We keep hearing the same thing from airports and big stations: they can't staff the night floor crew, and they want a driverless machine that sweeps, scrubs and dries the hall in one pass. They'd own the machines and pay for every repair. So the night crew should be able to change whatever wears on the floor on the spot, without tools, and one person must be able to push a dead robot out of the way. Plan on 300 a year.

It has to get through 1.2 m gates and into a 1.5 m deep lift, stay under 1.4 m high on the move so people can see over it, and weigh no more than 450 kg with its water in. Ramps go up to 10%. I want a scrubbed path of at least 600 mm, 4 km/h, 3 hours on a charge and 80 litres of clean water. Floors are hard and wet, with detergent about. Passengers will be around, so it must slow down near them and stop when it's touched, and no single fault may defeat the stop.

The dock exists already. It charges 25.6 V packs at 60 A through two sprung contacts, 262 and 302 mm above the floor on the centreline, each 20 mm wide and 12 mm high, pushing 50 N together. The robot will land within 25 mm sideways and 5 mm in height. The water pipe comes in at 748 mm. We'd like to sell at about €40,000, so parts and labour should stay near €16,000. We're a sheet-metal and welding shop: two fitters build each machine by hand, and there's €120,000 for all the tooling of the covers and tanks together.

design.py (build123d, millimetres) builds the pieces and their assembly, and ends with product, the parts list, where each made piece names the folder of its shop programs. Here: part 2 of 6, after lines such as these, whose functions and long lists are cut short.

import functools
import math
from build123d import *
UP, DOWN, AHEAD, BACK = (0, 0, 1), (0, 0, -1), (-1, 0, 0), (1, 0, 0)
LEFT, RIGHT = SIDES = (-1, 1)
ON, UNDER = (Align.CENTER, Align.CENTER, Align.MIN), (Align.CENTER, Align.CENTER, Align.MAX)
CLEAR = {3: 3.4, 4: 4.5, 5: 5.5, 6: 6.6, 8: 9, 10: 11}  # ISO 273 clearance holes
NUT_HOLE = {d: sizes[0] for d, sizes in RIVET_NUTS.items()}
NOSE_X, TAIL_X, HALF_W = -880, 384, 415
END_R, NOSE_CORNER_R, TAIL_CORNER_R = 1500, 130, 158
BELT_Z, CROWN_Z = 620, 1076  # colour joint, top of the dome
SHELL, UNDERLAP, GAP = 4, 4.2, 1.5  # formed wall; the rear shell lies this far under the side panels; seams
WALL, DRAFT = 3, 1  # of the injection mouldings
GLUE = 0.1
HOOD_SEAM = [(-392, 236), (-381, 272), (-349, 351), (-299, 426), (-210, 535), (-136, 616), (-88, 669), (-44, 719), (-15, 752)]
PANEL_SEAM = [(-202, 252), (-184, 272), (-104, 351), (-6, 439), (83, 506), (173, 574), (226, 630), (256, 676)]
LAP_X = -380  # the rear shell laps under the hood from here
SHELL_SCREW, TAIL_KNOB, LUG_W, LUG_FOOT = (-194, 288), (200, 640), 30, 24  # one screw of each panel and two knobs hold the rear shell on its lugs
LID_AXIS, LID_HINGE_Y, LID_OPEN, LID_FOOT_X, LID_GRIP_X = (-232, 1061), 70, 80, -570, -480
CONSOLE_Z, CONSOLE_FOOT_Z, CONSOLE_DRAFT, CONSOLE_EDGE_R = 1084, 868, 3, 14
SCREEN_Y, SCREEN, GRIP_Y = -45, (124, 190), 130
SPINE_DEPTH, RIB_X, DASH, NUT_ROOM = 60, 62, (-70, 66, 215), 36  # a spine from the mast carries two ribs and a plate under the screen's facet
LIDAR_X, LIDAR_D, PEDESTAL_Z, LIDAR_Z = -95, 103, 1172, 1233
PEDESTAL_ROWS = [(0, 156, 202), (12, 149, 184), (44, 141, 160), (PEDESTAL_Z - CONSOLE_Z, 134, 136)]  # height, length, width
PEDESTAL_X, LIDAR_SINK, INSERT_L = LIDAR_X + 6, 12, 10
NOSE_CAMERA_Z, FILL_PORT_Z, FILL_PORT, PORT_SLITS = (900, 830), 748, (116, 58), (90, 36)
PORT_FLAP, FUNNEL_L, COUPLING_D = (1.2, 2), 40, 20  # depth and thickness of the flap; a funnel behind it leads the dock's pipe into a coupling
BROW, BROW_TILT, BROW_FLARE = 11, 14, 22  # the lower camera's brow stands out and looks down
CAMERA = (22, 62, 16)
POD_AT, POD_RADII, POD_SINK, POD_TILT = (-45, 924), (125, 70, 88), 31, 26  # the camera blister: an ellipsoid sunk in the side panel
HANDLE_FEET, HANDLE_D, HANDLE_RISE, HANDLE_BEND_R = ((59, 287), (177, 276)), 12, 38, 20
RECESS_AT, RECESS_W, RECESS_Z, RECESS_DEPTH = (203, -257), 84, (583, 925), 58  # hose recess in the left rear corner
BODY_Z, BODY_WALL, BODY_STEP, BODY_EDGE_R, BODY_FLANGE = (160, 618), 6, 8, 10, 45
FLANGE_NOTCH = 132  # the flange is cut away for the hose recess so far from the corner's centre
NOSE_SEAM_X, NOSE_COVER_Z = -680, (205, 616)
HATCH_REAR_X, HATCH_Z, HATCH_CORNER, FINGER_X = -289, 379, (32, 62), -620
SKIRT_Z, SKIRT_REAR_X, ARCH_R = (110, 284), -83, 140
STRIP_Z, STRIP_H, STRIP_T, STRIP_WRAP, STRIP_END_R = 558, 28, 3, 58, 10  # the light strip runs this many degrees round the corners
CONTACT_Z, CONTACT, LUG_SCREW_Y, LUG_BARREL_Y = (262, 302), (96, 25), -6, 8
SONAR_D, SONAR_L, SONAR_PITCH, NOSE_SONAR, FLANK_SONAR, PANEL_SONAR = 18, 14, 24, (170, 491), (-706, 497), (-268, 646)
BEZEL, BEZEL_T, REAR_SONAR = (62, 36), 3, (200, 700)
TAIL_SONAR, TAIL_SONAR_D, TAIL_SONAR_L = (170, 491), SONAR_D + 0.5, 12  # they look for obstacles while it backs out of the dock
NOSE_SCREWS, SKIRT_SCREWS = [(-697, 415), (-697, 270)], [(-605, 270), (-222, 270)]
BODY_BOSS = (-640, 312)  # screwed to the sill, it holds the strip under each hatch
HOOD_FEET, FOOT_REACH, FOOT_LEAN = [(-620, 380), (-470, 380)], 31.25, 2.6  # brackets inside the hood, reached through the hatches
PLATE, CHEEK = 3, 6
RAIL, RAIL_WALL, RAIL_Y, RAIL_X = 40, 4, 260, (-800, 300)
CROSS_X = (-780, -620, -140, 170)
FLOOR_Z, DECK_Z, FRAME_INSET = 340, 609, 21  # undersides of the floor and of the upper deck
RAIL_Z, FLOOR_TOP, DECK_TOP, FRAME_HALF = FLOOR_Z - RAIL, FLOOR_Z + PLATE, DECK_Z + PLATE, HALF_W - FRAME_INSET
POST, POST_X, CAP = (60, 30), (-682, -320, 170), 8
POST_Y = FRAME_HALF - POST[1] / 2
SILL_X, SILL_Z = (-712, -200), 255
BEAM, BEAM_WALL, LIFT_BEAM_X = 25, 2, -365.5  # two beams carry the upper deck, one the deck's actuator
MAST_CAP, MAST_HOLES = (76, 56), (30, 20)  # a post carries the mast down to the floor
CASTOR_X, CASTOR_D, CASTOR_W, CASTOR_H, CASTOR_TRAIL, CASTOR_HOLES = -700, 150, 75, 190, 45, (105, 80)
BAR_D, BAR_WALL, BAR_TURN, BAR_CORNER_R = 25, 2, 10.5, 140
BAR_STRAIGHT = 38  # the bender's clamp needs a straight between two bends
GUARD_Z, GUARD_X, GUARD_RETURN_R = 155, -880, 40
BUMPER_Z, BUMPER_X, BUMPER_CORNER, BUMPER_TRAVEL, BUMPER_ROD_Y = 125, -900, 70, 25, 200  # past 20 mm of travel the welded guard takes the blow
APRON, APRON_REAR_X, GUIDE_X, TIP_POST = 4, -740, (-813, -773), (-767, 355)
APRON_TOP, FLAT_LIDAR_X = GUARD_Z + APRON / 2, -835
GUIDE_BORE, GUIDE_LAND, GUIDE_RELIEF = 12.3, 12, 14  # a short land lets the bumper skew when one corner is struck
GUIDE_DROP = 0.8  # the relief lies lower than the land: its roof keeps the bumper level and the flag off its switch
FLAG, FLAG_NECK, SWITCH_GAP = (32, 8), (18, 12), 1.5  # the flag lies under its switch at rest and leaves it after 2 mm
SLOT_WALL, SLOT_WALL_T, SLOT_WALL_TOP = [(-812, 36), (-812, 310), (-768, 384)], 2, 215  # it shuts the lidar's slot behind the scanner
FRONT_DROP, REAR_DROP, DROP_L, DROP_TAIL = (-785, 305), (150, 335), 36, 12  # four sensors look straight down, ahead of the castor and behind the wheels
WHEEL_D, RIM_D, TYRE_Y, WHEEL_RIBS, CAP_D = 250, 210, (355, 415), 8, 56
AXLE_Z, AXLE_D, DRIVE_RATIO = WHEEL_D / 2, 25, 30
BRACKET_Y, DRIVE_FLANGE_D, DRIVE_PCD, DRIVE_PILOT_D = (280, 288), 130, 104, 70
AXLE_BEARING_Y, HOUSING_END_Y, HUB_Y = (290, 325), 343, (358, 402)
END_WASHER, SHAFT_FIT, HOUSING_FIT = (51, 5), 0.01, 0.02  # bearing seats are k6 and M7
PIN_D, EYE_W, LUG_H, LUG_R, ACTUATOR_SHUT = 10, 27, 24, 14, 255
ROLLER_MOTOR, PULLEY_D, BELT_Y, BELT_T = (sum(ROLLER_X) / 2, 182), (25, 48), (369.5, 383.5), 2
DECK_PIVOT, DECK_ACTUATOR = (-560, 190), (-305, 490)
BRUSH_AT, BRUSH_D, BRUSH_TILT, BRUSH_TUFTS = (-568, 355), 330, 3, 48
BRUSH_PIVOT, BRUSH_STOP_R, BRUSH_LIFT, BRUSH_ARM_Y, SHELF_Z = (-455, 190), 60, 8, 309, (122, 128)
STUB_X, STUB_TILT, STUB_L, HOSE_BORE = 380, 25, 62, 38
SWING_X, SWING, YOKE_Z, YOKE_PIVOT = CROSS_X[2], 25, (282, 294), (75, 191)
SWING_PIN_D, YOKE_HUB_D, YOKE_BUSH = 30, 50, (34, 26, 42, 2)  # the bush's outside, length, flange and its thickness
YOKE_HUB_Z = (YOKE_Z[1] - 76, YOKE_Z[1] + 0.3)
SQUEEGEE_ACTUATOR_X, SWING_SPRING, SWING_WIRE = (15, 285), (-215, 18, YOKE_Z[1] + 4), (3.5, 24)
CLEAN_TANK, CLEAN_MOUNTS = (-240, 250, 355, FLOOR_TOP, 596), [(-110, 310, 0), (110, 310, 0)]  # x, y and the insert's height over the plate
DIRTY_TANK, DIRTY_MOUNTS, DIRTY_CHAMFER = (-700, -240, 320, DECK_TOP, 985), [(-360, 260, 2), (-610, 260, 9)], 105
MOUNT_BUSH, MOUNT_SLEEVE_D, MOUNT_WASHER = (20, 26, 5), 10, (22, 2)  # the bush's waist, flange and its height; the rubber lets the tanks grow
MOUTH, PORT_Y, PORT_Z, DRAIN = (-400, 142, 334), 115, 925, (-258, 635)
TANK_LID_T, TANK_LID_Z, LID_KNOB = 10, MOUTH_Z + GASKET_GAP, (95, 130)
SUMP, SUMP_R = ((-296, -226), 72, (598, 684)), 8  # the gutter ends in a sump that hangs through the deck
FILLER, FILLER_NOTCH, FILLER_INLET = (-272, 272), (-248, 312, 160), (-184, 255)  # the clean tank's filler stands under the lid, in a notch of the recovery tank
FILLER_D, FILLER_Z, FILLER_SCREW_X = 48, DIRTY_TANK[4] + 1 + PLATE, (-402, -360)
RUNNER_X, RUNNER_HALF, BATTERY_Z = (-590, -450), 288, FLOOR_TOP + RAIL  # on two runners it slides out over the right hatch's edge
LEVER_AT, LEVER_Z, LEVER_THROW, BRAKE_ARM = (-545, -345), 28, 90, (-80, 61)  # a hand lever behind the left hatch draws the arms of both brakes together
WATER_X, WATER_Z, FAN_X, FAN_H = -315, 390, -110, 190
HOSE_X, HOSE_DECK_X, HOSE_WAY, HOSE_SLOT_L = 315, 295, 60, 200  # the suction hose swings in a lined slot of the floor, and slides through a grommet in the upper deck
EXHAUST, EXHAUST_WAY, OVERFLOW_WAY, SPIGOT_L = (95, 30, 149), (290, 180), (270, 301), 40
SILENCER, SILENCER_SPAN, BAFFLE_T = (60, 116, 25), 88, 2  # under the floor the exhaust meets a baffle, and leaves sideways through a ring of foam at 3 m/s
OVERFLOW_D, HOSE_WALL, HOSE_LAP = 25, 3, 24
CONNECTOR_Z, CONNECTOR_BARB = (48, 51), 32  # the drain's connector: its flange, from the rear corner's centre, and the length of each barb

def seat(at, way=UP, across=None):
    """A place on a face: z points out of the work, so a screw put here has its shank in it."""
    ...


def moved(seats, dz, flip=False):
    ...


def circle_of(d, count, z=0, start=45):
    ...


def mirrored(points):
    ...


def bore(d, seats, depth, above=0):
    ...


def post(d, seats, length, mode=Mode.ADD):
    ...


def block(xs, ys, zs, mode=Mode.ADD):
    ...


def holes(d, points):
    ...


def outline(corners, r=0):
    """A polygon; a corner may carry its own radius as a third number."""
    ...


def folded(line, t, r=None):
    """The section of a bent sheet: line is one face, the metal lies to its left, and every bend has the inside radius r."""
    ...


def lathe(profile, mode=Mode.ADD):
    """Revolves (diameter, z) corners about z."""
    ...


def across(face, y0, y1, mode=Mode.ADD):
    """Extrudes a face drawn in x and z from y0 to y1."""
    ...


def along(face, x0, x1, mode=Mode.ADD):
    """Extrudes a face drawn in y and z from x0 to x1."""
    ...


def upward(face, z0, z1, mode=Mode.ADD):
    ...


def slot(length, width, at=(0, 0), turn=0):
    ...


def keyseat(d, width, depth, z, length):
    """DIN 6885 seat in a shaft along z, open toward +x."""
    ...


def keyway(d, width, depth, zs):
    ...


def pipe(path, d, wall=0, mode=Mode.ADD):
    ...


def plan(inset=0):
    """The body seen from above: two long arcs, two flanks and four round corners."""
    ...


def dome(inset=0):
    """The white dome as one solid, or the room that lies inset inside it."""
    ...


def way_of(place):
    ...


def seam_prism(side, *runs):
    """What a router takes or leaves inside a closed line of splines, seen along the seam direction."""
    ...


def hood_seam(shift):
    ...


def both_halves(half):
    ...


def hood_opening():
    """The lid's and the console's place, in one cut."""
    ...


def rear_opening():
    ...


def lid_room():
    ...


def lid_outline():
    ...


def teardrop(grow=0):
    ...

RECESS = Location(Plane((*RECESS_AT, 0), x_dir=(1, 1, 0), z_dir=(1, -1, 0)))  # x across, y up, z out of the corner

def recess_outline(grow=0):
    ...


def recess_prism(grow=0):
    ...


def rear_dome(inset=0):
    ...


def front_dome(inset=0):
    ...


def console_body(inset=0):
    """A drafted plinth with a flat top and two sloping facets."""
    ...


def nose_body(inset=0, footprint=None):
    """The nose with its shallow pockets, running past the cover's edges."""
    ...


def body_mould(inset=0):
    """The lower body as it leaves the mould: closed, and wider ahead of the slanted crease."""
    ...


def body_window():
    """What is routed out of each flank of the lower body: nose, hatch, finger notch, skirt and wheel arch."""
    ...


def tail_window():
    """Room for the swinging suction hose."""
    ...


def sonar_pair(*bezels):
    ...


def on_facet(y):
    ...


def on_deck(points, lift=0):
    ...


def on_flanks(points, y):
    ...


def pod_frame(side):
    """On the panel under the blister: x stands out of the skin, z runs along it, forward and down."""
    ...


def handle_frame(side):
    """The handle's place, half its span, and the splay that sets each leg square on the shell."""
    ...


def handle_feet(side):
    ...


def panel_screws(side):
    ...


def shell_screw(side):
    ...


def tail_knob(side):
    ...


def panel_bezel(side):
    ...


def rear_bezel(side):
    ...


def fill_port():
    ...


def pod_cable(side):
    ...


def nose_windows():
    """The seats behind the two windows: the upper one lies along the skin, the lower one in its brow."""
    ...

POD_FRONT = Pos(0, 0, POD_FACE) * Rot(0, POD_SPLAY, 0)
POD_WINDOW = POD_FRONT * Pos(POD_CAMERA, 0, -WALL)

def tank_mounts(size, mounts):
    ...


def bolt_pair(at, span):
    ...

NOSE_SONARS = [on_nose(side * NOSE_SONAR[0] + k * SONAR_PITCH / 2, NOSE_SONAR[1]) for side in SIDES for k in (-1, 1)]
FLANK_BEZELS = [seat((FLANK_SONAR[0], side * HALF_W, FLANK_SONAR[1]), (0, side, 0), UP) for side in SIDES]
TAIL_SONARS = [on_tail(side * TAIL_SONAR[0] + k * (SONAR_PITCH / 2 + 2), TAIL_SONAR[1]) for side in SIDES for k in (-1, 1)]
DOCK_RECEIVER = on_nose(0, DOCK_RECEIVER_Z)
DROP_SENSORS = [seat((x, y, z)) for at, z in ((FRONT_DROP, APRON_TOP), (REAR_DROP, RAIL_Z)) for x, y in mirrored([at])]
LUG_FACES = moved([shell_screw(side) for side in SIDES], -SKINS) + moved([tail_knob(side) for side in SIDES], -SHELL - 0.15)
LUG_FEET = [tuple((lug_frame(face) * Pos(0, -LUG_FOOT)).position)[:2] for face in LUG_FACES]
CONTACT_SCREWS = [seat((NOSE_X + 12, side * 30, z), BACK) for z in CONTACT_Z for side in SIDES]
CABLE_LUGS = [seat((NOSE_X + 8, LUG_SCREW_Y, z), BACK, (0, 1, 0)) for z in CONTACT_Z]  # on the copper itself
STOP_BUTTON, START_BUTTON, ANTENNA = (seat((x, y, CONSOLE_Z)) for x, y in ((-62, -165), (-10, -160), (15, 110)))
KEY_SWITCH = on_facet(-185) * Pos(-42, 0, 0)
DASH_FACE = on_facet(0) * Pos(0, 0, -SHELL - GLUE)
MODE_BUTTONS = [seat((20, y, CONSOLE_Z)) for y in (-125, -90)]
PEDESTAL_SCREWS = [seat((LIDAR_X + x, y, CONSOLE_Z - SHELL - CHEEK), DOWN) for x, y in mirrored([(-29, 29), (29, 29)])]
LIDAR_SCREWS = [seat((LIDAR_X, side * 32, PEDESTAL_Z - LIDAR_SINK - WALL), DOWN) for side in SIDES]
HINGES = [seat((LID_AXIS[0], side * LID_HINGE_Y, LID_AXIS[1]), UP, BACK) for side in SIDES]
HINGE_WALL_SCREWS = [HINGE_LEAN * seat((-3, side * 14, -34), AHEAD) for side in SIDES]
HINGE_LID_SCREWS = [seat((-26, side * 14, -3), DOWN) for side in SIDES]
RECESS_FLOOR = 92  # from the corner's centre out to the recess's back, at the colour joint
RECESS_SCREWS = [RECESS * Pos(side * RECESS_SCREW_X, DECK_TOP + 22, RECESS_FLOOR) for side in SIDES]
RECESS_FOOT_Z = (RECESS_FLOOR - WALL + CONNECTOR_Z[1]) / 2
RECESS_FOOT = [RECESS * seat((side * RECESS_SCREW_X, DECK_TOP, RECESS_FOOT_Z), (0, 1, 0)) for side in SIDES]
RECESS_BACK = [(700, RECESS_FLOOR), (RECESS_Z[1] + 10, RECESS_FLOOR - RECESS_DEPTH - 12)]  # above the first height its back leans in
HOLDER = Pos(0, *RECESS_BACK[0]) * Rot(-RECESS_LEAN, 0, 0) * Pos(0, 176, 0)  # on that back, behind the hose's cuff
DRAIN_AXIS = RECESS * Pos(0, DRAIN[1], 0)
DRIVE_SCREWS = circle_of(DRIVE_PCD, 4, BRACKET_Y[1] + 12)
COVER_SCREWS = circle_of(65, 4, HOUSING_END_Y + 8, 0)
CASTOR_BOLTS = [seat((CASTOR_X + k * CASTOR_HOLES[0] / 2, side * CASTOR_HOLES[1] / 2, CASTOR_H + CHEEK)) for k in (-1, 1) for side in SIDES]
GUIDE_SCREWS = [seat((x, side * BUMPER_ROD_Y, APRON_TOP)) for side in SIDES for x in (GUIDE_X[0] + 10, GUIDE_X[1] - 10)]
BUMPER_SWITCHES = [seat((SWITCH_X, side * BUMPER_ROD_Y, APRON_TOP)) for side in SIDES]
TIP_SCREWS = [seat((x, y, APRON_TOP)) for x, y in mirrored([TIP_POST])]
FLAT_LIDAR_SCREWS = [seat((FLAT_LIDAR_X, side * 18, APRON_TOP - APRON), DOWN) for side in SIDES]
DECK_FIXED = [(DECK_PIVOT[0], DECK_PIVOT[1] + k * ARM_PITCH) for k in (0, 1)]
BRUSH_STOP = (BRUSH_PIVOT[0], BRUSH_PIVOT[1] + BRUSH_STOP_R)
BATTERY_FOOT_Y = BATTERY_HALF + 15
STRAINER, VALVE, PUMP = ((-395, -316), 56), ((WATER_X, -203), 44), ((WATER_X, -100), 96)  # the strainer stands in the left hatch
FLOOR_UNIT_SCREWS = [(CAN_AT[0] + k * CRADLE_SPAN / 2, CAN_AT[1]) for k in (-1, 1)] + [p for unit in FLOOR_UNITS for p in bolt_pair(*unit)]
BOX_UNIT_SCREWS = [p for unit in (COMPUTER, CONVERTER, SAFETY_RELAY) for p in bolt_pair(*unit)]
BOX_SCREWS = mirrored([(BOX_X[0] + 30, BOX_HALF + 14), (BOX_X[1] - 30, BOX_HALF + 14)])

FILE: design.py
FAN_SCREWS = [tuple((Pos(FAN_X, PORT_Y, 0) * p).position)[:2] for p in circle_of(172, 3, 0, 90)]
MAST_SCREWS = [(LIDAR_X + k * MAST_HOLES[0], side * MAST_HOLES[1]) for k in (-1, 1) for side in SIDES]
TANK_KNOBS = [seat((MOUTH[0] + x, y, TANK_LID_Z)) for x, y in mirrored([(k * LID_KNOB[0], LID_KNOB[1]) for k in (-1, 1)])]
FILLER_SEATS = [seat((x, FILLER[1], FILLER_Z - PLATE)) for x in FILLER_SCREW_X]
CLEAN_INSERTS, DIRTY_FEET = tank_mounts(CLEAN_TANK, CLEAN_MOUNTS), tank_mounts(DIRTY_TANK, DIRTY_MOUNTS)
DIRTY_INSERTS = DIRTY_FEET + TANK_KNOBS + FILLER_SEATS
SILENCER_SCREWS = bolt_pair(EXHAUST_WAY, SILENCER_SPAN)
BIG_PORTS = [seat(at, BACK, (0, 1, 0)) for at in ((DIRTY_TANK[1], -PORT_Y, PORT_Z), (DIRTY_TANK[1], PORT_Y, PORT_Z), (SUMP[0][1], *DRAIN))]  # suction, fan, drain
DRAIN_CLIPS = [place * Rot(0, 0, 90) for place in (BIG_PORTS[2] * Pos(0, 0, SPIGOT_L - 14), *(DRAIN_AXIS * Pos(0, 0, z) for z in (CONNECTOR_Z[0] - 20, CONNECTOR_Z[1] + 20)))]
CLEAN_OUTLET, DOCK_INLET = (seat((CLEAN_TANK[0], y, z), AHEAD, UP) for y, z in ((STRAINER[0][1], WATER_Z), (-290, 542)))
LEVEL_PORTS = [seat((CLEAN_TANK[1], 150, WATER_Z), BACK), seat((CLEAN_TANK[1], 100, 556), BACK), seat((DIRTY_TANK[1], 185, 880), BACK)]  # clean empty and full, dirty full
CLEAN_VENT, CLEAN_INLET, CLEAN_DRAIN = seat((40, 270, CLEAN_TANK[4])), seat((*FILLER_INLET, CLEAN_TANK[4])), seat((205, -305, CLEAN_TANK[3]), DOWN)
WAY_D, DECK_WAY_D, MAST_WAY_D, MAST_WAY = 34, 38, 20, seat((RAIL / 2, 0, DECK_TOP + 50), BACK)
LEVER_WAY, DOCK_WAY, TAIL_WAY = (LEVER_AT[0] + 60, LEVER_AT[1]), (-790, -90), (268, 345)
FLOOR_WAYS = [*mirrored([(-668.5, 210), (-735, 315)]), (-824, 150), (-262, -62), OVERFLOW_WAY, LEVER_WAY, *mirrored([TAIL_WAY])]
DECK_WAYS = [*mirrored([(-268, 341.5)]), (300, 120), DOCK_WAY, (-770, 60), OVERFLOW_WAY]
DECK_NUTS = {5: BOX_SCREWS + BOX_UNIT_SCREWS + [tuple(s.position)[:2] for s in RECESS_FOOT], 6: LUG_FEET + FAN_SCREWS}
SWING_STOPS = [(SWING_X + 80 * math.cos(a), side * 80 * math.sin(a)) for a in [math.acos((RAIL / 2 + 8) / 80) - math.radians(SWING)] for side in SIDES]


# ---- White shells

def make_hood():
    with BuildPart() as hood:
        add(front_dome())
        add(front_dome(SHELL), mode=Mode.SUBTRACT)
        block((NOSE_X - 20, HOOD_SEAM[-1][0]), (-500, 500), (BELT_Z, 1200), Mode.INTERSECT)
        for side in SIDES:
            add(seam_prism(side, hood_seam(-GAP / 3), [(100, HOOD_SEAM[-1][1])], [(100, HOOD_SEAM[0][1])]), mode=Mode.SUBTRACT)
        upward(hood_opening(), 950, 1200, Mode.SUBTRACT)
        along(teardrop(GAP / 2), NOSE_X - 20, -700, Mode.SUBTRACT)
    return hood.part


def shell_holes(side):
    """Holes that go through a side panel and the rear shell under it."""
    bore(CLEAR[5], [*panel_screws(side), shell_screw(side), *handle_feet(side)], 14, 5)
    bore(12, [pod_cable(side)], 14, 5)
    bore(SONAR_D, sonar_pair(panel_bezel(side)), 14, 5)


def make_rear_shell():
    with BuildPart() as shell:
        add(rear_dome())
        add(rear_dome(SHELL), mode=Mode.SUBTRACT)
        upward(outline(both_halves([(TAIL_X + 20, 450), (LAP_X + 450 - HALF_W, 450), (LAP_X - HALF_W, 0)])), BELT_Z, 1200, Mode.INTERSECT)
        upward(lid_room(), BELT_Z - 10, 1200, Mode.SUBTRACT)
        for side in SIDES:
            shell_holes(side)
            bore(CLEAR[5], [tail_knob(side)], 8, 2)
            bore(SONAR_D, sonar_pair(rear_bezel(side)), 8, 2)
        upward(rear_opening(), CONSOLE_FOOT_Z - 20, 1200, Mode.SUBTRACT)
        add(recess_prism(GAP / 3), mode=Mode.SUBTRACT)
    return shell.part


def side_panel(side):
    with BuildPart() as panel:
        add(dome())
        add(seam_prism(side, hood_seam(GAP / 3), [(PANEL_SEAM[-1][0], HOOD_SEAM[-1][1])], PANEL_SEAM[::-1]), mode=Mode.INTERSECT)
        add(dome(SHELL), mode=Mode.SUBTRACT)
        block((-500, 500), (-500, 500), (BELT_Z, 1200), Mode.INTERSECT)
        upward(rear_opening(), CONSOLE_FOOT_Z - 20, 1200, Mode.SUBTRACT)
        shell_holes(side)
    return panel.part


def make_left_panel():
    return side_panel(LEFT)


def make_right_panel():
    return side_panel(RIGHT)


def make_lid():
    with BuildPart() as lid:
        add(dome())
        upward(lid_outline(), 950, 1200, Mode.INTERSECT)
        add(dome(SHELL), mode=Mode.SUBTRACT)
        upward(lid_grip(), 950, 1200, Mode.SUBTRACT)
    return lid.part


def lid_grip():
    return slot(90, 16, (LID_GRIP_X, 0), 90).face()


def screen_opening():
    return outline([(k * (SCREEN[0] / 2 - 8), j * (SCREEN[1] / 2 - 8)) for k, j in ((-1, -1), (1, -1), (1, 1), (-1, 1))], 8)


def hose_notch(side):
    return slot(200, 76, (side * PORT_Y, PORT_Z - 60), 90).face()


def make_console():
    with BuildPart() as console:
        add(console_body())
        add(console_body(SHELL), mode=Mode.SUBTRACT)
        block((-400, 400), (-400, 400), (CONSOLE_FOOT_Z, 1200), Mode.INTERSECT)
        bore(22.3, [STOP_BUTTON, START_BUTTON, KEY_SWITCH, on_facet(GRIP_Y)], 8, 2)  # IEC 60947 22 mm devices
        bore(16, MODE_BUTTONS, 8, 2)
        bore(MAST_WAY_D + 4, [seat((LIDAR_X, 0, CONSOLE_Z))], 8, 2)
        bore(10, [ANTENNA], 8, 2)
        bore(CLEAR[6], PEDESTAL_SCREWS, 14)
        bore(CLEAR[4], [h * s for h in HINGES for s in HINGE_WALL_SCREWS], 10)
        extrude(on_facet(SCREEN_Y) * Pos(0, 0, 5) * screen_opening(), amount=-15, mode=Mode.SUBTRACT)
        for side in SIDES:
            along(hose_notch(side), -260, -170, Mode.SUBTRACT)
    return console.part


def pedestal_body(inset=0):
    """The lidar's plinth with the seat in its top."""
    floor, slope = PEDESTAL_Z - LIDAR_SINK - inset, 2 * math.tan(math.radians(2 * DRAFT))
    with BuildPart() as body:
        for z, length, width in PEDESTAL_ROWS:
            with BuildSketch(Plane.XY.offset(CONSOLE_Z + z)):
                with Locations((PEDESTAL_X, 0)):
                    Ellipse(length / 2 - inset, width / 2 - inset)
        loft()
        split(bisect_by=Plane.XY.offset(PEDESTAL_Z - inset), keep=Keep.BOTTOM)
        with Locations((LIDAR_X, 0, floor)):
            Cone(LIDAR_D / 2 + 0.3 + inset, LIDAR_D / 2 + 0.3 + inset + 10 * slope, 20, align=ON, mode=Mode.SUBTRACT)
    return body.part


def make_pedestal():
    feet, height = moved(PEDESTAL_SCREWS, -SHELL - CHEEK, True), PEDESTAL_Z - LIDAR_SINK - CONSOLE_Z
    with BuildPart() as pedestal:
        add(pedestal_body())
        add(pedestal_body(WALL), mode=Mode.SUBTRACT)
        with Locations(*feet):
            Cone(6, 7.2, height - 1, align=ON)
            Cone(3.5, 3.41, INSERT_L, align=ON, mode=Mode.SUBTRACT)
        with Locations(*moved(feet, INSERT_L)):
            Cone(3.41, 4.7, height - INSERT_L, align=ON, mode=Mode.SUBTRACT)
        bore(CLEAR[5], LIDAR_SCREWS, WALL)
        bore(16, [seat((LIDAR_X, 0, PEDESTAL_Z))], 20)
    return pedestal.part


def camera_window(place, way):
    """An opening in the wall that a camera is bonded behind; its sides run along the mould's pull."""
    with BuildSketch(Plane(place)) as window:
        RectangleRounded(CAMERA[0] - 4, CAMERA[1] - 4, 4)
    extrude(Pos(Vector(way) * -3) * window.sketch, amount=12, dir=way, mode=Mode.SUBTRACT)


def nose_panel_body(inset=0):
    """What lies behind the nose panel's face: the teardrop with its brow, on the surface of the flange."""
    brow, flare = nose_windows()[1] * Pos(0, 0, WALL - inset), math.tan(math.radians(BROW_FLARE))
    with BuildPart() as bump:
        for depth in (0, 56):
            grow = 6 + (depth + inset) * flare - inset * math.hypot(1, flare)
            with BuildSketch(Plane(brow * Pos(0, 0, -depth))):
                RectangleRounded(CAMERA[0] + 2 * grow, CAMERA[1] + 2 * grow, grow + 4)
        loft(ruled=True)
        fillet(bump.faces().sort_by(Axis(brow.position, way_of(brow)))[-1].edges(), 8 - inset)
    with BuildPart() as body:
        add(Solid.make_loft([Plane.YZ.offset(NOSE_X + x) * teardrop(-inset - (110 - x) * math.tan(math.radians(0.7 * DRAFT))).outer_wire() for x in (-10, 140)], ruled=True))
        add(dome(inset), mode=Mode.INTERSECT)
        add(bump.part)
        add(dome(UNDERLAP + inset) & Solid.extrude(Plane.YZ.offset(NOSE_X - 20) * outline([(-160, 640), (160, 640), (160, 990), (-160, 990)]), (220, 0, 0)))
    return body.part


def make_nose_panel():
    upper = nose_windows()[0]
    with BuildPart() as panel:
        add(nose_panel_body())
        along(teardrop(12), NOSE_X - 20, -720, Mode.INTERSECT)
        add(nose_panel_body(WALL), mode=Mode.SUBTRACT)
        along(slot(*FILL_PORT, (0, FILL_PORT_Z)), NOSE_X - 20, -700, Mode.SUBTRACT)
        with BuildSketch(Plane(upper)) as pad:
            RectangleRounded(*CAMERA[:2], 4)
        extrude(pad.sketch, amount=2.5, dir=AHEAD)
        for place in nose_windows():
            camera_window(place, AHEAD)
    return panel.part


def port_outline(grow):
    return slot(FILL_PORT[0] + 2 * grow, FILL_PORT[1] + 2 * grow)


def make_port_flap():
    """Soft and slit crosswise, so that the dock's pipe pushes through it."""
    with BuildPart() as flap:
        with BuildSketch():
            add(port_outline(-1.5))
            for length, turn in zip(PORT_SLITS, (0, 90)):
                Rectangle(length, 1.2, rotation=turn, mode=Mode.SUBTRACT)
        extrude(amount=PORT_FLAP[1])
    return flap.part


def make_port_funnel():
    top, room = -sum(PORT_FLAP) - GLUE, fill_port().inverse() * dome(WALL + GLUE)
    with BuildPart() as funnel:
        upward(port_outline(11), -9, top)
        add(room, mode=Mode.INTERSECT)
        upward(port_outline(-1.5), -9, top)
        for grow, z, d, mode in ((-3, -9, COUPLING_D + 10, Mode.ADD), (-8, top, COUPLING_D - 6, Mode.SUBTRACT)):
            with BuildSketch(Plane.XY.offset(z)):
                add(port_outline(grow))
            with BuildSketch(Plane.XY.offset(-FUNNEL_L)):
                SlotOverall(d + 1, d)
            loft(ruled=True, mode=mode)
        post(COUPLING_D + 8, [seat((0, 0, -FUNNEL_L), DOWN)], 10)
        bore(COUPLING_D + 0.2, [Pos(0, 0, -FUNNEL_L)], 10)
    return funnel.part


def make_sonar_bezel():
    with BuildPart() as bezel:
        with BuildSketch():
            SlotOverall(*BEZEL)
            holes(SONAR_D, [(k * SONAR_PITCH / 2, 0) for k in (-1, 1)])
        extrude(amount=BEZEL_T)
    return bezel.part


def blister(inset=0):
    """The pod's ellipsoid with its flat front; x stands out of the side panel."""
    long, high, wide = (r - inset for r in POD_RADII)
    sections = []
    for k in range(11):
        z = 0.97 * long * math.cos(k * math.pi / 10)
        size = math.sqrt(1 - (z / long) ** 2)
        sections.append(Wire([Edge.make_ellipse(high * size, wide * size, Plane(Pos(-POD_SINK, 0, z) * Rot(0, 0, 180)))]))
    with BuildPart() as body:
        add(Solid.make_loft(sections))
        split(bisect_by=Plane(POD_FRONT * Pos(0, 0, -inset)), keep=Keep.BOTTOM)
        fillet(body.faces().filter_by(GeomType.PLANE).sort_by(SortBy.AREA)[-1].edges(), 8 - inset)
    return body.part


def under_pod(side):
    return pod_frame(side).inverse() * dome(-0.1)


def camera_pod(side):
    with BuildPart() as pod:
        add(blister())
        add(blister(WALL), mode=Mode.SUBTRACT)
        add(under_pod(side), mode=Mode.SUBTRACT)
        camera_window(POD_WINDOW, BACK)
    return pod.part


def make_left_pod():
    return camera_pod(LEFT)


def make_right_pod():
    return camera_pod(RIGHT)


def handle_path():
    _, half, splay = handle_frame(LEFT)
    top = half + HANDLE_RISE * math.tan(splay)
    with BuildLine(Plane.XZ) as path:
        FilletPolyline((-half, 0), (-top, HANDLE_RISE), (top, HANDLE_RISE), (half, 0), radius=HANDLE_BEND_R)
    return path.wire()


def make_handle():
    path = handle_path()
    with BuildPart() as handle:
        pipe(path, HANDLE_D)
        bore(5, [seat(path @ 0, -(path % 0)), seat(path @ 1, path % 1)], 12)
    return handle.part


def make_shell_bracket():
    """Bonded inside the hood; it takes a screw from below."""
    with BuildPart() as bracket:
        along(folded([(-18, 0), (FOOT_REACH, 0), (FOOT_REACH - 44 * math.tan(math.radians(FOOT_LEAN)), 44)], PLATE), -20, 20)
        bore(NUT_HOLE[6], [seat((0, 0, PLATE))], PLATE)
    return bracket.part


def shell_lug(face):
    """Stands on the lower body's flange and leans as the rear shell does at that seat."""
    height, lean = face.position.Z - BODY_Z[1], math.tan(math.asin(way_of(face).Z))
    with BuildPart() as lug:
        along(folded([(-LUG_FOOT - 12, 0), (height * lean, 0), (-14 * lean, height + 14)], PLATE), -LUG_W / 2, LUG_W / 2)
        bore(NUT_HOLE[5], [seat((0, 0, height), (0, 1, lean))], PLATE)
        bore(CLEAR[6], [seat((0, -LUG_FOOT, PLATE))], PLATE)
    return lug.part


def make_side_lug():
    return shell_lug(LUG_FACES[0])


def make_tail_lug():
    return shell_lug(LUG_FACES[2])


def make_lid_block():
    with BuildPart() as bar:
        block((LID_AXIS[0] - 42, LID_AXIS[0] - 12), (-LID_HINGE_Y - 26, LID_HINGE_Y + 26), (LID_AXIS[1], CROWN_Z))
        add(dome(UNDERLAP), mode=Mode.INTERSECT)
        bore(5, moved([h * s for h in HINGES for s in HINGE_LID_SCREWS], -3), 9)
    return bar.part


def make_lid_foot():
    with BuildPart() as foot:
        with Locations((LID_FOOT_X, 0, DIRTY_TANK[4])):
            Cylinder(12, 100, align=ON)
        add(dome(UNDERLAP), mode=Mode.INTERSECT)
        bore(18, [seat((LID_FOOT_X, 0, DIRTY_TANK[4]), DOWN)], 50)
    return foot.part


def recess_tub(inset=0):
    """The recess with its drafted sides and a back that follows the corner as it leans in; z looks out of the corner."""
    z0, rim = RECESS_Z[0] - 10, TAIL_CORNER_R - BODY_STEP
    (knee, floor), (z1, top) = ((z, depth - WALL + inset) for z, depth in RECESS_BACK)
    with BuildPart() as tub:
        for z in (0, 180):
            with BuildSketch(Plane.XY.offset(z)):
                add(recess_outline((z - rim) * math.tan(math.radians(DRAFT)) - inset))
        loft(ruled=True)
        along(outline([(z0, floor), (z0, 220), (z1, 220), (z1, top), (knee, floor, 297 + inset)]), -60, 60, Mode.INTERSECT)
    return tub.part


def recess_skin():
    """The corner that the recess's rim lies in."""
    with BuildPart() as skin:
        add(dome(UNDERLAP))
        block((0, 500), (-500, 0), (BELT_Z, 1000), Mode.INTERSECT)
        upward(plan(BODY_STEP), RECESS_Z[0] - 60, BELT_Z + 2)
    return RECESS.inverse() * skin.part

def make_hose_recess():
    with BuildPart() as recess:
        add(recess_tub())
        add(recess_tub(WALL), mode=Mode.SUBTRACT)
        add(recess_skin(), mode=Mode.INTERSECT)
        bore(CLEAR[5], [RECESS.inverse() * place for place in RECESS_SCREWS], 5, 2)
        bore(HOSE_BORE + 2 * HOSE_WALL + 1, [Pos(0, DRAIN[1], RECESS_FLOOR)], 10, 5)
        bore(CLEAR[6], [Pos((HOLDER * Pos(0, 0, -WALL / 2)).position)], 6, 6)
    return recess.part


# ---- Dark covers

def make_lower_body():
    with BuildPart() as body:
        add(body_mould())
        add(body_mould(BODY_WALL), mode=Mode.SUBTRACT)
        upward(plan(BODY_STEP + BODY_FLANGE), BODY_Z[1] - 10, BODY_Z[1] + 5, Mode.SUBTRACT)
        upward(plan(BODY_STEP + BODY_EDGE_R + 1), BODY_Z[0] - 5, BODY_Z[0] + 10, Mode.SUBTRACT)
        across(body_window(), -500, 500, Mode.SUBTRACT)
        along(tail_window(), 300, 400, Mode.SUBTRACT)
        add(recess_prism(GAP / 3), mode=Mode.SUBTRACT)
        with BuildSketch(Plane.XY.offset(BODY_Z[1])), Locations(Pos(*RECESS_AT) * Rot(0, 0, -45)):
            RectangleRounded(2 * FLANGE_NOTCH, RECESS_W + 2 * GAP / 3, 5)
        extrude(amount=-BODY_WALL - 2, mode=Mode.SUBTRACT)
        bore(CLEAR[8], on_deck(mirrored([(POST_X[2], POST_Y)]), BODY_WALL), 7, 2)
        bore(CLEAR[6], on_deck(LUG_FEET, BODY_WALL), 7, 2)
        bore(TAIL_SONAR_D, TAIL_SONARS, 8, 2)
    return body.part


def led_slot():
    return slot(720, 12, (0, STRIP_Z)).face()


def contact_slot(z, grow):
    return slot(CONTACT[0] + 2 * grow, CONTACT[1] + 2 * grow, (0, z)).face()


def make_nose_cover():
    with BuildPart() as cover:
        add(nose_body())
        add(nose_body(SHELL), mode=Mode.SUBTRACT)
        block((NOSE_X - 20, NOSE_SEAM_X - 1), (-500, 500), NOSE_COVER_Z, Mode.INTERSECT)
        for opening in (led_slot(), *(contact_slot(z, 0.5) for z in CONTACT_Z)):
            along(opening, NOSE_X - 20, -760, Mode.SUBTRACT)
        bore(SONAR_D, [*NOSE_SONARS, *sonar_pair(*FLANK_BEZELS), DOCK_RECEIVER], 8, 2)
        bore(CLEAR[5], on_flanks(NOSE_SCREWS, HALF_W), 8, 2)
    return cover.part


NOSE_TURN = math.degrees(math.asin((HALF_W - NOSE_CORNER_R) / (END_R - NOSE_CORNER_R)))
NOSE_CORNER = Vector(NOSE_X + END_R, 0) + Vector(NOSE_CORNER_R - END_R, 0).rotate(Axis.Z, -NOSE_TURN)
STRIP_END = Vector(AHEAD).rotate(Axis.Z, -STRIP_WRAP)  # from the right corner's centre


def make_diffuser():
    zs, reach = (STRIP_Z - STRIP_H / 2, STRIP_Z + STRIP_H / 2), NOSE_CORNER + STRIP_END * 200
    with BuildPart() as strip:
        upward(plan(-0.1 - STRIP_T), *zs)
        upward(plan(-0.1), *zs, Mode.SUBTRACT)
        upward(outline(both_halves([(NOSE_X - 20, reach.Y), (reach.X, reach.Y), (NOSE_CORNER.X, NOSE_CORNER.Y)])), *zs, Mode.INTERSECT)
        fillet([e for e in strip.edges() if abs(e.length - STRIP_T) < 0.01], STRIP_END_R)
    return strip.part


def make_contact_block():
    with BuildPart() as insulator:
        along(outline([(y, z) for y, z in ((-64, CONTACT_Z[0] - 26), (64, CONTACT_Z[0] - 26), (64, CONTACT_Z[1] + 26), (-64, CONTACT_Z[1] + 26))], 10), NOSE_X, NOSE_X + 12)
        upward(plan(UNDERLAP), 200, 400, Mode.INTERSECT)
        for z in CONTACT_Z:
            along(contact_slot(z, 0.3), NOSE_X, NOSE_X + 8, Mode.SUBTRACT)
            along(slot(38, 18, (0, z)), NOSE_X, NOSE_X + 12, Mode.SUBTRACT)  # the cable's lug lies in this window
        bore(CLEAR[4], CONTACT_SCREWS, 6)
    return insulator.part


CONTACT_THREAD = 8.5  # depth of the blind holes


def make_charging_strip():
    with BuildPart() as strip:
        along(contact_slot(0, 0), NOSE_X - 2, NOSE_X + 8)
        bore(4, [Pos(-4, 0, -CONTACT_Z[0]) * s for s in CONTACT_SCREWS[:2]], CONTACT_THREAD)
        bore(5, [Pos(0, 0, -CONTACT_Z[0]) * CABLE_LUGS[0]], CONTACT_THREAD)
    return strip.part


def make_hatch():
    x0, x1, top = NOSE_SEAM_X + 2, HATCH_REAR_X, BODY_Z[1]
    with BuildPart() as hatch:
        across(outline([(x0, HATCH_Z, 4), (x1 - HATCH_CORNER[0], HATCH_Z, 20), (x1, HATCH_Z + HATCH_CORNER[1], 40), (x1, top, 4), (x0, top, 4)]), 0, SHELL)
    return hatch.part


def make_skirt():
    x0, (low, top) = NOSE_SEAM_X + 2, SKIRT_Z
    with BuildSketch() as shape:
        add(outline([(x0, low + 6, 4), (-620, low + 6, 40), (BRUSH_AT[0] + 12, low + 36, 90), (-465, low, 60), (SKIRT_REAR_X, low), (SKIRT_REAR_X, top, 10), (x0, top, 4)]))
        holes(2 * ARCH_R, [(0, AXLE_Z)])
        add(slot(120, 56, (x0, GUARD_Z + 12)), mode=Mode.SUBTRACT)  # the guard tube turns in here
        holes(CLEAR[5], SKIRT_SCREWS)
    with BuildPart() as skirt:
        across(shape.sketch, 0, SHELL)
    return skirt.part


BOSS_L = FRAME_INSET - SHELL


def make_cover_boss():
    with BuildPart() as boss:
        lathe([(CLEAR[5], 0), (20, 0), (20, BOSS_L - GLUE), (CLEAR[5], BOSS_L - GLUE)])
    return boss.part


def make_magnet_boss():
    with BuildPart() as boss:
        lathe([(0, 3), (12.1, 3), (12.1, 0), (20, 0), (20, BOSS_L), (0, BOSS_L)])
    return boss.part


def make_body_boss():
    length = FRAME_INSET - BODY_WALL
    with BuildPart() as boss:
        lathe([(0, 11), (6, 11), (6, GLUE), (24, GLUE), (24, length), (0, length)])
    return boss.part


# ---- Chassis weldment

def box_section(w, h, wall):
    with BuildSketch() as section:
        RectangleRounded(w, h, 1.5 * wall)
        RectangleRounded(w - 2 * wall, h - 2 * wall, 0.5 * wall, mode=Mode.SUBTRACT)
    return section.sketch


def make_frame_rail():
    with BuildPart() as rail:
        along(box_section(RAIL, RAIL, RAIL_WALL), *RAIL_X)
        bore(NUT_HOLE[8], [seat((SWING_SPRING[0], 0, -RAIL / 2), DOWN)], RAIL_WALL + 1)
    return rail.part


def make_cross_member():
    with BuildPart() as member:
        across(box_section(RAIL, RAIL, RAIL_WALL), RAIL / 2 - RAIL_Y, RAIL_Y - RAIL / 2)
    return member.part


def make_battery_runner():
    with BuildPart() as runner:
        across(box_section(RAIL, RAIL, RAIL_WALL), -RUNNER_HALF, RUNNER_HALF)
        bore(NUT_HOLE[8], [seat((0, side * BATTERY_FOOT_Y, RAIL / 2)) for side in SIDES], RAIL_WALL + 1)
    return runner.part


def make_mast_post():
    with BuildPart() as upright:
        upward(box_section(RAIL, RAIL, RAIL_WALL), FLOOR_TOP, DECK_Z - CAP)
    return upright.part


def make_mast_cap():
    with BuildPart() as cap:
        with BuildSketch():
            RectangleRounded(*MAST_CAP, 8)
            holes(6, [(x - LIDAR_X, y) for x, y in MAST_SCREWS])
        extrude(amount=CAP)
    return cap.part


def beam(half):
    with BuildPart() as tube:
        across(box_section(BEAM, BEAM, BEAM_WALL), -half, half)
    return tube.part


def make_deck_beam():
    return beam(FRAME_HALF - POST[1])


def make_lift_beam():
    return beam(RAIL_Y + RAIL / 2)


def make_apron_hanger():
    with BuildPart() as hanger:
        upward(box_section(RAIL, RAIL, RAIL_WALL), APRON_TOP, RAIL_Z)
    return hanger.part


def make_frame_post():
    with BuildPart() as upright:
        upward(box_section(*POST, PLATE), FLOOR_TOP, DECK_Z - CAP)
        bore(NUT_HOLE[5], on_flanks([(NOSE_SCREWS[0][0] - POST_X[0], NOSE_SCREWS[0][1])], POST[1] / 2), PLATE + 1)
    return upright.part


def make_post_cap():
    with BuildPart() as cap:
        with BuildSketch():
            RectangleRounded(*POST, 4.5)
            holes(8, [(0, 0)])
        extrude(amount=CAP)
    return cap.part


def make_floor_plate():
    with BuildPart() as floor:
        with BuildSketch(Plane.XY.offset(FLOOR_Z)):
            add(plan(FRAME_INSET))
            with Locations((CASTOR_X - 8, 0)):
                RectangleRounded(120, 110, 10, mode=Mode.SUBTRACT)
            with Locations((DECK_ACTUATOR[0] + 19, 0)):
                SlotOverall(90, 54, mode=Mode.SUBTRACT)
            with Locations((HOSE_X, 0)):
                SlotOverall(HOSE_SLOT_L, HOSE_WAY, rotation=90, mode=Mode.SUBTRACT)
            holes(44, [PUMP[0]])
            holes(WAY_D, FLOOR_WAYS)
            holes(36, [tuple(CLEAN_DRAIN.position)[:2]])
            holes(HOSE_BORE - 4, [EXHAUST_WAY])
            holes(NUT_HOLE[5], FLOOR_UNIT_SCREWS + SILENCER_SCREWS)
            holes(MOUNT_BUSH[0], [tuple(s.position)[:2] for s in CLEAN_INSERTS])
        extrude(amount=PLATE)
    return floor.part


def make_exhaust_stub():
    return make_ring(HOSE_BORE - 4, HOSE_BORE, 0, SPIGOT_L)


def make_upper_deck():
    with BuildPart() as deck:
        with BuildSketch(Plane.XY.offset(DECK_Z)):
            add(plan(FRAME_INSET))
            with Locations(Location(RECESS_AT, -45) * Pos(RECESS_FLOOR + 46, 0)):
                RectangleRounded(100, RECESS_W + 6, 4, mode=Mode.SUBTRACT)
            holes(HOSE_WAY, [(HOSE_DECK_X, 0)])
            holes(104, [(FAN_X, PORT_Y)])  # cooling air for the fan's motor
            holes(DECK_WAY_D, DECK_WAYS)
            holes(CLEAR[8], mirrored([(x, POST_Y) for x in POST_X]))
            holes(CLEAR[6], mirrored(HOOD_FEET) + MAST_SCREWS)
            with Locations((sum(SUMP[0]) / 2 + 3, DRAIN[0])):
                RectangleRounded(SUMP[0][1] - SUMP[0][0] + 18, SUMP[1] + 12, 10, mode=Mode.SUBTRACT)
            holes(60, [EXHAUST_WAY, FILLER_INLET, tuple(CLEAN_VENT.position)[:2]])
            for d, points in DECK_NUTS.items():
                holes(NUT_HOLE[d], points)
            holes(MOUNT_BUSH[0], [tuple(s.position)[:2] for s in DIRTY_FEET])
            holes(16, [tuple(s.position)[:2] for s in DRAIN_CLIPS])  # room under the hose clips
        extrude(amount=PLATE)
    return deck.part


def flat_plate(face, t, *drilled):
    """A plate that stands in x and z, from y = 0 to t, with (diameter, points) holes."""
    with BuildPart() as plate:
        with BuildSketch(Plane.XZ):
            add(face)
            for d, points in drilled:
                holes(d, points)
        extrude(amount=-t)
    return plate.part


def make_sill():
    notch = [(ROLLER_MOTOR[0] + x, SILL_Z + z, 5) for x, z in ((-36, 0), (-20, 12), (20, 12), (32, 0))]  # the belt guard rises into it
    face = outline([(SILL_X[0], SILL_Z, 8), *notch, (SILL_X[1], SILL_Z, 8), (SILL_X[1], FLOOR_Z), (SILL_X[0], FLOOR_Z)])
    return flat_plate(face, PLATE, (NUT_HOLE[5], SKIRT_SCREWS + NOSE_SCREWS[1:]), (CLEAR[5], [BODY_BOSS]))


def make_drive_bracket():
    r = DRIVE_FLANGE_D / 2
    bolts = [(s.position.X, AXLE_Z + s.position.Y) for s in DRIVE_SCREWS]
    face = outline([(-r, AXLE_Z - r, 45), (r, AXLE_Z - r, 45), (r, FLOOR_Z), (-r, FLOOR_Z)])
    return flat_plate(face, BRACKET_Y[1] - BRACKET_Y[0], (DRIVE_PILOT_D, [(0, AXLE_Z)]), (CLEAR[10], bolts))


def make_drive_gusset():
    y = BRACKET_Y[1]
    with BuildPart() as gusset:
        along(outline([(y, AXLE_Z + 47), (y + 30, AXLE_Z + 47), (y + 58, FLOOR_Z - 8), (y + 58, FLOOR_Z), (y, FLOOR_Z)]), -CHEEK / 2, CHEEK / 2)
    return gusset.part


def make_castor_bracket():
    x0, x1 = CROSS_X[0] - 6, CROSS_X[1] + 6
    with BuildPart() as bracket:
        across(folded([(x0, RAIL_Z), (x0, CASTOR_H), (x1, CASTOR_H), (x1, RAIL_Z)], CHEEK, 8), -65, 65)
        bore(CLEAR[10], CASTOR_BOLTS, CHEEK)
    return bracket.part


def make_deck_hanger():
    x, z = DECK_PIVOT
    x0 = CROSS_X[1] + RAIL / 2
    return flat_plate(outline([(x - 16, z - 16, 10), (x + 16, z - 16, 10), (x + 45, FLOOR_Z), (x0, FLOOR_Z), (x0, RAIL_Z - 20)]), CHEEK, (8, DECK_FIXED))


def make_brush_hanger():
    x, z = BRUSH_PIVOT
    return flat_plate(outline([(x - 16, z - 16, 10), (x + 16, z - 16, 10), (x + 20, FLOOR_Z), (x - 35, FLOOR_Z)]), CHEEK, (8, [BRUSH_PIVOT, BRUSH_STOP]))


def lug_outline():
    return outline([(-20, -LUG_H), (20, -LUG_H), (LUG_R, LUG_R, 12), (-LUG_R, LUG_R, 12)])


def make_clevis_lug():
    return flat_plate(lug_outline(), CHEEK, (PIN_D + 0.2, [(0, 0)]))


def make_spring_lug():
    return flat_plate(lug_outline(), CAP, (8, [(0, 0)]))


def make_actuator_gallows():
    """It straddles the lift beam, and stands on the floor on both sides of it."""
    x, z = DECK_ACTUATOR
    back, front, top = LIFT_BEAM_X + BEAM / 2, LIFT_BEAM_X - BEAM / 2 - 0.4, FLOOR_TOP + BEAM
    face = outline([(front - 45, FLOOR_TOP), (front, FLOOR_TOP), (front, top), (back, top), (back, FLOOR_TOP), (x - 24, FLOOR_TOP),
                    (x - 24, z - 16, 4), (x + 16, z - 16, 12), (x + 16, z + 18, 14), (x - 62, z + 18, 20), (x - 70, top + 10, 6), (front - 45, top + 10, 10)])
    return flat_plate(face, CHEEK, (PIN_D + 0.2, [DECK_ACTUATOR]))


def make_swing_pin():
    d, flange = SWING_PIN_D - 0.05, YOKE_BUSH[3] + 0.2
    top, end = YOKE_HUB_Z[1] + flange, YOKE_HUB_Z[0] - flange
    with BuildPart() as pin:
        lathe([(0, RAIL_Z), (RAIL, RAIL_Z), (RAIL, top), (d, top), (d, end + 1), (d - 2, end), (10, end), (10, end + 32), (0, end + 32)])
    return pin.part


def make_recess_bracket():
    """One stands on each side of the drain: its outer leg holds the recess, its inner one the connector that the hose pulls on."""
    face, back, top = RECESS_FLOOR - WALL, CONNECTOR_Z[1], RECESS_SCREWS[0].position.Z + 14
    with BuildPart() as bracket:
        along(folded([(back, top), (back, DECK_TOP), (face, DECK_TOP), (face, top)], PLATE), -8, 8)
        bore(NUT_HOLE[5], [seat((0, face, RECESS_SCREWS[0].position.Z), (0, 1, 0)), seat((0, back, DRAIN[1]), (0, -1, 0))], PLATE)
        bore(CLEAR[5], [seat((0, RECESS_FOOT_Z, DECK_TOP + PLATE))], PLATE)
    return bracket.part


def make_mast():
    with BuildPart() as mast:
        upward(box_section(RAIL, RAIL, 2), DECK_TOP + CHEEK, CONSOLE_Z - SHELL - CHEEK)
        bore(MAST_WAY_D, [MAST_WAY], 3)
    return mast.part


def make_mast_foot():
    with BuildPart() as foot:
        with BuildSketch():
            RectangleRounded(MAST_CAP[0] + 6, MAST_CAP[1] + 6, 8)
            holes(CLEAR[6], [(x - LIDAR_X, y) for x, y in MAST_SCREWS])
            holes(MAST_WAY_D, [(0, 0)])
        extrude(amount=CHEEK)
    return foot.part


def make_mast_head():
    """Its wings lie under the stop button and the roof's other side."""
    with BuildPart() as head:
        with BuildSketch():
            add(outline(both_halves([(-85, 100, 20), (0, 192, 20), (66, 192, 15), (66, 100), (75, 75)])))
            holes(CLEAR[6], [(s.position.X - LIDAR_X, s.position.Y) for s in PEDESTAL_SCREWS])
            holes(MAST_WAY_D, [(0, 0)])
            holes(NUT_ROOM, [(STOP_BUTTON.position.X - LIDAR_X, STOP_BUTTON.position.Y)])
        extrude(amount=CHEEK)
    return head.part


SPINE = DASH_FACE * Pos(0, 0, -SPINE_DEPTH - RAIL / 2)
SPINE_ROOT = SPINE.inverse() * seat((LIDAR_X + RAIL / 2, 0, 0), BACK)


def make_console_spine():
    with BuildPart() as spine:
        along(box_section(RAIL, RAIL, 2), -300, RIB_X + 10)
        split(bisect_by=Plane(SPINE_ROOT))
    return spine.part


def make_console_rib():
    """It straddles the spine."""
    half, seat_z = RAIL / 2 + 0.3, -SPINE_DEPTH
    edge = [(half, seat_z), (half, seat_z - 20, 2), (half + 16, seat_z - 20, 8), (DASH[2] - 5, -15, 6), (DASH[2] - 5, -PLATE)]
    with BuildPart() as rib:
        along(outline([(-y, *rest) for y, *rest in edge[::-1]] + edge), -PLATE / 2, PLATE / 2)
    return rib.part


def make_dash_plate():
    with BuildPart() as plate:
        with BuildSketch():
            add(outline(both_halves([(x, DASH[2]) for x in DASH[:2]]), 10))
            with Locations((0, SCREEN_Y)):
                RectangleRounded(SCREEN[0] - 12, SCREEN[1] - 12, 10, mode=Mode.SUBTRACT)
            holes(NUT_ROOM, [tuple((DASH_FACE.inverse() * place).position)[:2] for place in (KEY_SWITCH, on_facet(GRIP_Y))])
        extrude(amount=-PLATE)
    return plate.part


# ---- Guard and bumper

def bar_line(front, *corner, inset=0):
    """A line round the nose: the long arc, then to each side a straight and the (radius, angle) or (length, 0) stretches of the corner."""
    heading, r = 90 - BAR_TURN, END_R - inset
    p = Vector(front + END_R, 0) + Vector(-r, 0).rotate(Axis.Z, -BAR_TURN)
    middle, half = Edge.make_three_point_arc((p.X, -p.Y), (front + inset, 0), p), []
    for size, angle in ((BAR_STRAIGHT, 0), *corner):
        way = Vector(1, 0).rotate(Axis.Z, heading)
        arm = way.rotate(Axis.Z, 90) * (size - inset)
        mid, end = (p - arm + arm.rotate(Axis.Z, -angle * k) if angle else p + way * size * k for k in (0.5, 1))
        half.append(Edge.make_three_point_arc(p, mid, end) if angle else Edge.make_line(p, end))
        p, heading = end, heading - angle
    return Wire([*(edge.mirror(Plane.XZ) for edge in half[::-1]), middle, *half])


def guard_path():
    return bar_line(GUARD_X, (BAR_CORNER_R, 90 - BAR_TURN), (BAR_STRAIGHT, 0), (GUARD_RETURN_R, 90), (BAR_STRAIGHT, 0))


def bumper_path():
    return bar_line(BUMPER_X, (BAR_CORNER_R, BUMPER_CORNER), (BAR_STRAIGHT, 0))


def make_guard_tube():
    with BuildPart() as tube:
        pipe(guard_path(), BAR_D, BAR_WALL)
    return tube.part


ROD_X = BUMPER_X + END_R - math.sqrt(END_R**2 - BUMPER_ROD_Y**2)  # the tube's middle at each guide rod
ROD_SEATS = [seat((ROD_X, side * BUMPER_ROD_Y, 0), BACK) for side in SIDES]
ROD_COLLAR, ROD_STEP, ROD_END = 19, GUIDE_X[0] - BUMPER_TRAVEL - ROD_X, GUIDE_X[1] - ROD_X
FLAG_L = FLAG_NECK[1] + FLAG[1]


def make_bumper_tube():
    with BuildPart() as tube:
        pipe(bumper_path(), BAR_D, BAR_WALL)
        bore(12.2, moved(ROD_SEATS, 16), 11)
    return tube.part


def make_bumper_rod():
    with BuildPart() as rod:
        lathe([(0, 6), (12, 6), (12, ROD_COLLAR - 4), (24, ROD_COLLAR - 4), (24, ROD_COLLAR), (18, ROD_COLLAR), (18, ROD_STEP), (11.9, ROD_STEP),
               (11.9, ROD_END - 0.5), (10.9, ROD_END), (6, ROD_END), (6, ROD_END - 16), (0, ROD_END - 16)])
    return rod.part


def make_bumper_guide():
    with BuildPart() as guide:
        block(GUIDE_X, (-15, 15), (BUMPER_Z - 17, APRON_TOP - APRON))
        bore(GUIDE_BORE, [seat((GUIDE_X[0], 0, BUMPER_Z), AHEAD)], GUIDE_LAND)
        bore(GUIDE_RELIEF, [seat((GUIDE_X[1], 0, BUMPER_Z - GUIDE_DROP), BACK)], GUIDE_X[1] - GUIDE_X[0] - GUIDE_LAND)
        with Locations(seat((GUIDE_X[0] + GUIDE_LAND, 0, BUMPER_Z - GUIDE_DROP), AHEAD)):
            Cone(GUIDE_RELIEF / 2, 0, 0.3 * GUIDE_RELIEF, align=ON, mode=Mode.SUBTRACT)  # the drill's point
        bore(5, [seat((s.position.X, 0, APRON_TOP - APRON)) for s in GUIDE_SCREWS[:2]], 14)
    return guide.part


def make_bumper_flag():
    with BuildPart() as flag:
        lathe([(CLEAR[6], 0), (FLAG_NECK[0], 0), FLAG_NECK, (FLAG[0], FLAG_NECK[1]), (FLAG[0], FLAG_L), (CLEAR[6], FLAG_L)])
    return flag.part


def make_apron():
    edge = bar_line(GUARD_X, (BAR_CORNER_R, 90 - BAR_TURN), inset=BAR_D / 2 + 0.1)
    with BuildPart() as apron:
        with BuildSketch(Plane.XY.offset(APRON_TOP - APRON)):
            add(Face(edge.close()))
            with Locations((APRON_REAR_X + 100, 0)):
                Rectangle(200, 1000, mode=Mode.SUBTRACT)
            holes(210, [(CASTOR_X, 0)])
            for d, seats in ((CLEAR[5], GUIDE_SCREWS), (12, BUMPER_SWITCHES), (CLEAR[8], TIP_SCREWS), (CLEAR[4], FLAT_LIDAR_SCREWS), (TAIL_SONAR_D, DROP_SENSORS[:2])):
                holes(d, [tuple(s.position)[:2] for s in seats])
        extrude(amount=APRON)
    return apron.part


def make_slot_wall():
    half = (SLOT_WALL_TOP - APRON_TOP) / 2
    with BuildPart() as wall:
        upward(folded(SLOT_WALL[::-1], SLOT_WALL_T), -half, half)
    return wall.part


def make_sensor_tab():
    root = RAIL_Y - REAR_DROP[1]
    with BuildPart() as tab:
        with BuildSketch():
            add(outline([(-18, root), (18, root), (18, 18, 16), (-18, 18, 16)]))
            holes(TAIL_SONAR_D, [(0, 0)])
        extrude(amount=-APRON)
    return tab.part


def make_tip_post():
    top = APRON_TOP - APRON
    with BuildPart() as leg:
        lathe([(0, 32), (10, 32), (16, 35), (16, top), (8, top), (8, top - 20), (0, top - 20)])
    return leg.part


# ---- Wheels and axles; z runs outward along the axle

WHEEL_BOSS_D, CORED_D, AXLE_PARTING, WHEEL_BORE = 50, 19, 396, (AXLE_D, 8, 3.3)  # the keyway is DIN 6885, 8 x 7
WHEEL_DISH = [(WHEEL_BOSS_D, 389, 5), (110, 390, 30), (RIM_D - 18, 406, 4)]  # the face that shows
RIM_Y = (TYRE_Y[0] + 2, TYRE_Y[1] - 1)


def wheel_blank(stock=0):
    """The cast wheel; stock is what the lathe takes off rim and boss."""
    y0, y1 = RIM_Y[0] - stock, RIM_Y[1] + stock
    with BuildPart() as wheel:
        lathe([(CORED_D, 385), (CORED_D + 2, HUB_Y[0] - stock), (WHEEL_BOSS_D + 4, HUB_Y[0] - stock), (WHEEL_BOSS_D + 6, 381, 5), (112, 382, 36), (RIM_D - 22, 396, 3), (RIM_D - 18, y0),
               *([(RIM_D + 2 * stock, y0), (RIM_D + 2 * stock + 2, AXLE_PARTING), (RIM_D + 2 * stock, y1)] if stock else [(RIM_D, y0), (RIM_D, y1)]),
               (RIM_D - 16, y1), *WHEEL_DISH[::-1], (WHEEL_BOSS_D - 1, HUB_Y[1] + stock), (CORED_D + 2, HUB_Y[1] + stock)])
        for k in range(WHEEL_RIBS):
            spoke = Rot(0, 0, 360 * k / WHEEL_RIBS)
            add(Solid.make_loft([spoke * Wire.make_polygon([(r, -4, low), (r, 4, low), (r, 2, high), (r, -2, high)]) for r, low, high in ((42, 386, 391), (RIM_D / 2 - 7, 402, 412))]))
    return wheel.part


def make_wheel():
    with BuildPart() as wheel:
        add(wheel_blank())
        bore(AXLE_D, [Pos(0, 0, HUB_Y[1])], 60)
        keyway(*WHEEL_BORE, (350, 410))
    return wheel.part


def make_tyre():
    with BuildPart() as tyre:
        lathe([(RIM_D + 0.2, TYRE_Y[0]), (WHEEL_D, TYRE_Y[0], 10), (WHEEL_D, TYRE_Y[1], 10), (RIM_D + 0.2, TYRE_Y[1])])
    return tyre.part


CAP_Y = (HUB_Y[1] - 5, HUB_Y[1] + 15)


def make_wheel_cap():
    """Soft; its lip catches behind the end washer."""
    (y0, y1), y, lip, room = CAP_Y, HUB_Y[1], WHEEL_BOSS_D - 0.6, END_WASHER[0] + 0.2
    with BuildPart() as cap:
        lathe([(room, y0), (CAP_D, y0), (CAP_D - 0.6, y1, 4), (0, y1), (0, y1 - WALL), (room - 0.4, y1 - WALL, 2), (room, y), (lip, y - 0.4), (lip, y0 + 2)])
    return cap.part


AXLE_KEYS = [(20, 6, 3.5, 256, 32), (AXLE_D, 8, 4, 379, 32)]  # shaft, width, depth, middle, length

def make_axle_shaft():
    a, b = AXLE_BEARING_Y
    end, journal = HUB_Y[1] - 2, AXLE_D + SHAFT_FIT
    with BuildPart() as shaft:
        lathe([(0, 236), (18, 236), (19.97, 237), (19.97, a - 15.7), (AXLE_D - 0.1, a - 15.7), (AXLE_D - 0.1, a - 3), (journal, a - 2), (journal, a + 15),
               (31, a + 15), (31, b), (journal, b), (journal, b + 16),
               (AXLE_D - 0.04, b + 17), (AXLE_D - 0.04, end - 1), (AXLE_D - 2, end), (10, end), (10, end - 32), (0, end - 32)])
        for key in AXLE_KEYS:
            keyseat(*key)
    return shaft.part


def make_axle_housing():
    y, end, pilot = BRACKET_Y[1], HOUSING_END_Y, DRIVE_PILOT_D - 0.4
    with BuildPart() as housing:
        lathe([(45, y - 12), (pilot - 2, y - 12), (pilot, y - 11), (pilot, y), (DRIVE_FLANGE_D - 2, y), (DRIVE_FLANGE_D - 2, y + 12), (78, y + 12), (78, end),
               (53, end), (52 - HOUSING_FIT, end - 0.5), (52 - HOUSING_FIT, AXLE_BEARING_Y[0]), (45, AXLE_BEARING_Y[0])])  # seat of two 6205 bearings
        bore(CLEAR[10], DRIVE_SCREWS, 12)
        bore(4, moved(COVER_SCREWS, -8), 11)
    return housing.part


def make_seal_cover():
    y, inner = HOUSING_END_Y, AXLE_BEARING_Y[1] + 15
    with BuildPart() as cover:
        lathe([(44, inner), (51, inner), (51.9, inner + 0.5), (51.9, y), (78, y), (78, y + 8), (48, y + 8), (47, y + 7.5), (47, y + 0.5), (44, y + 0.5)])  # takes a 32 x 47 x 7 seal
        bore(CLEAR[4], COVER_SCREWS, 8)
    return cover.part


def make_seal_sleeve():
    y0, y1 = AXLE_BEARING_Y[1] + 15, HUB_Y[0]
    with BuildPart() as sleeve:
        lathe([(AXLE_D + 0.1, y0), (31, y0), (32, y0 + 1), (32, y1), (AXLE_D + 0.1, y1)])
    return sleeve.part


def make_end_washer():
    return flat_plate(Face(Wire.make_circle(END_WASHER[0] / 2)), END_WASHER[1], (CLEAR[10], [(0, 0)]))
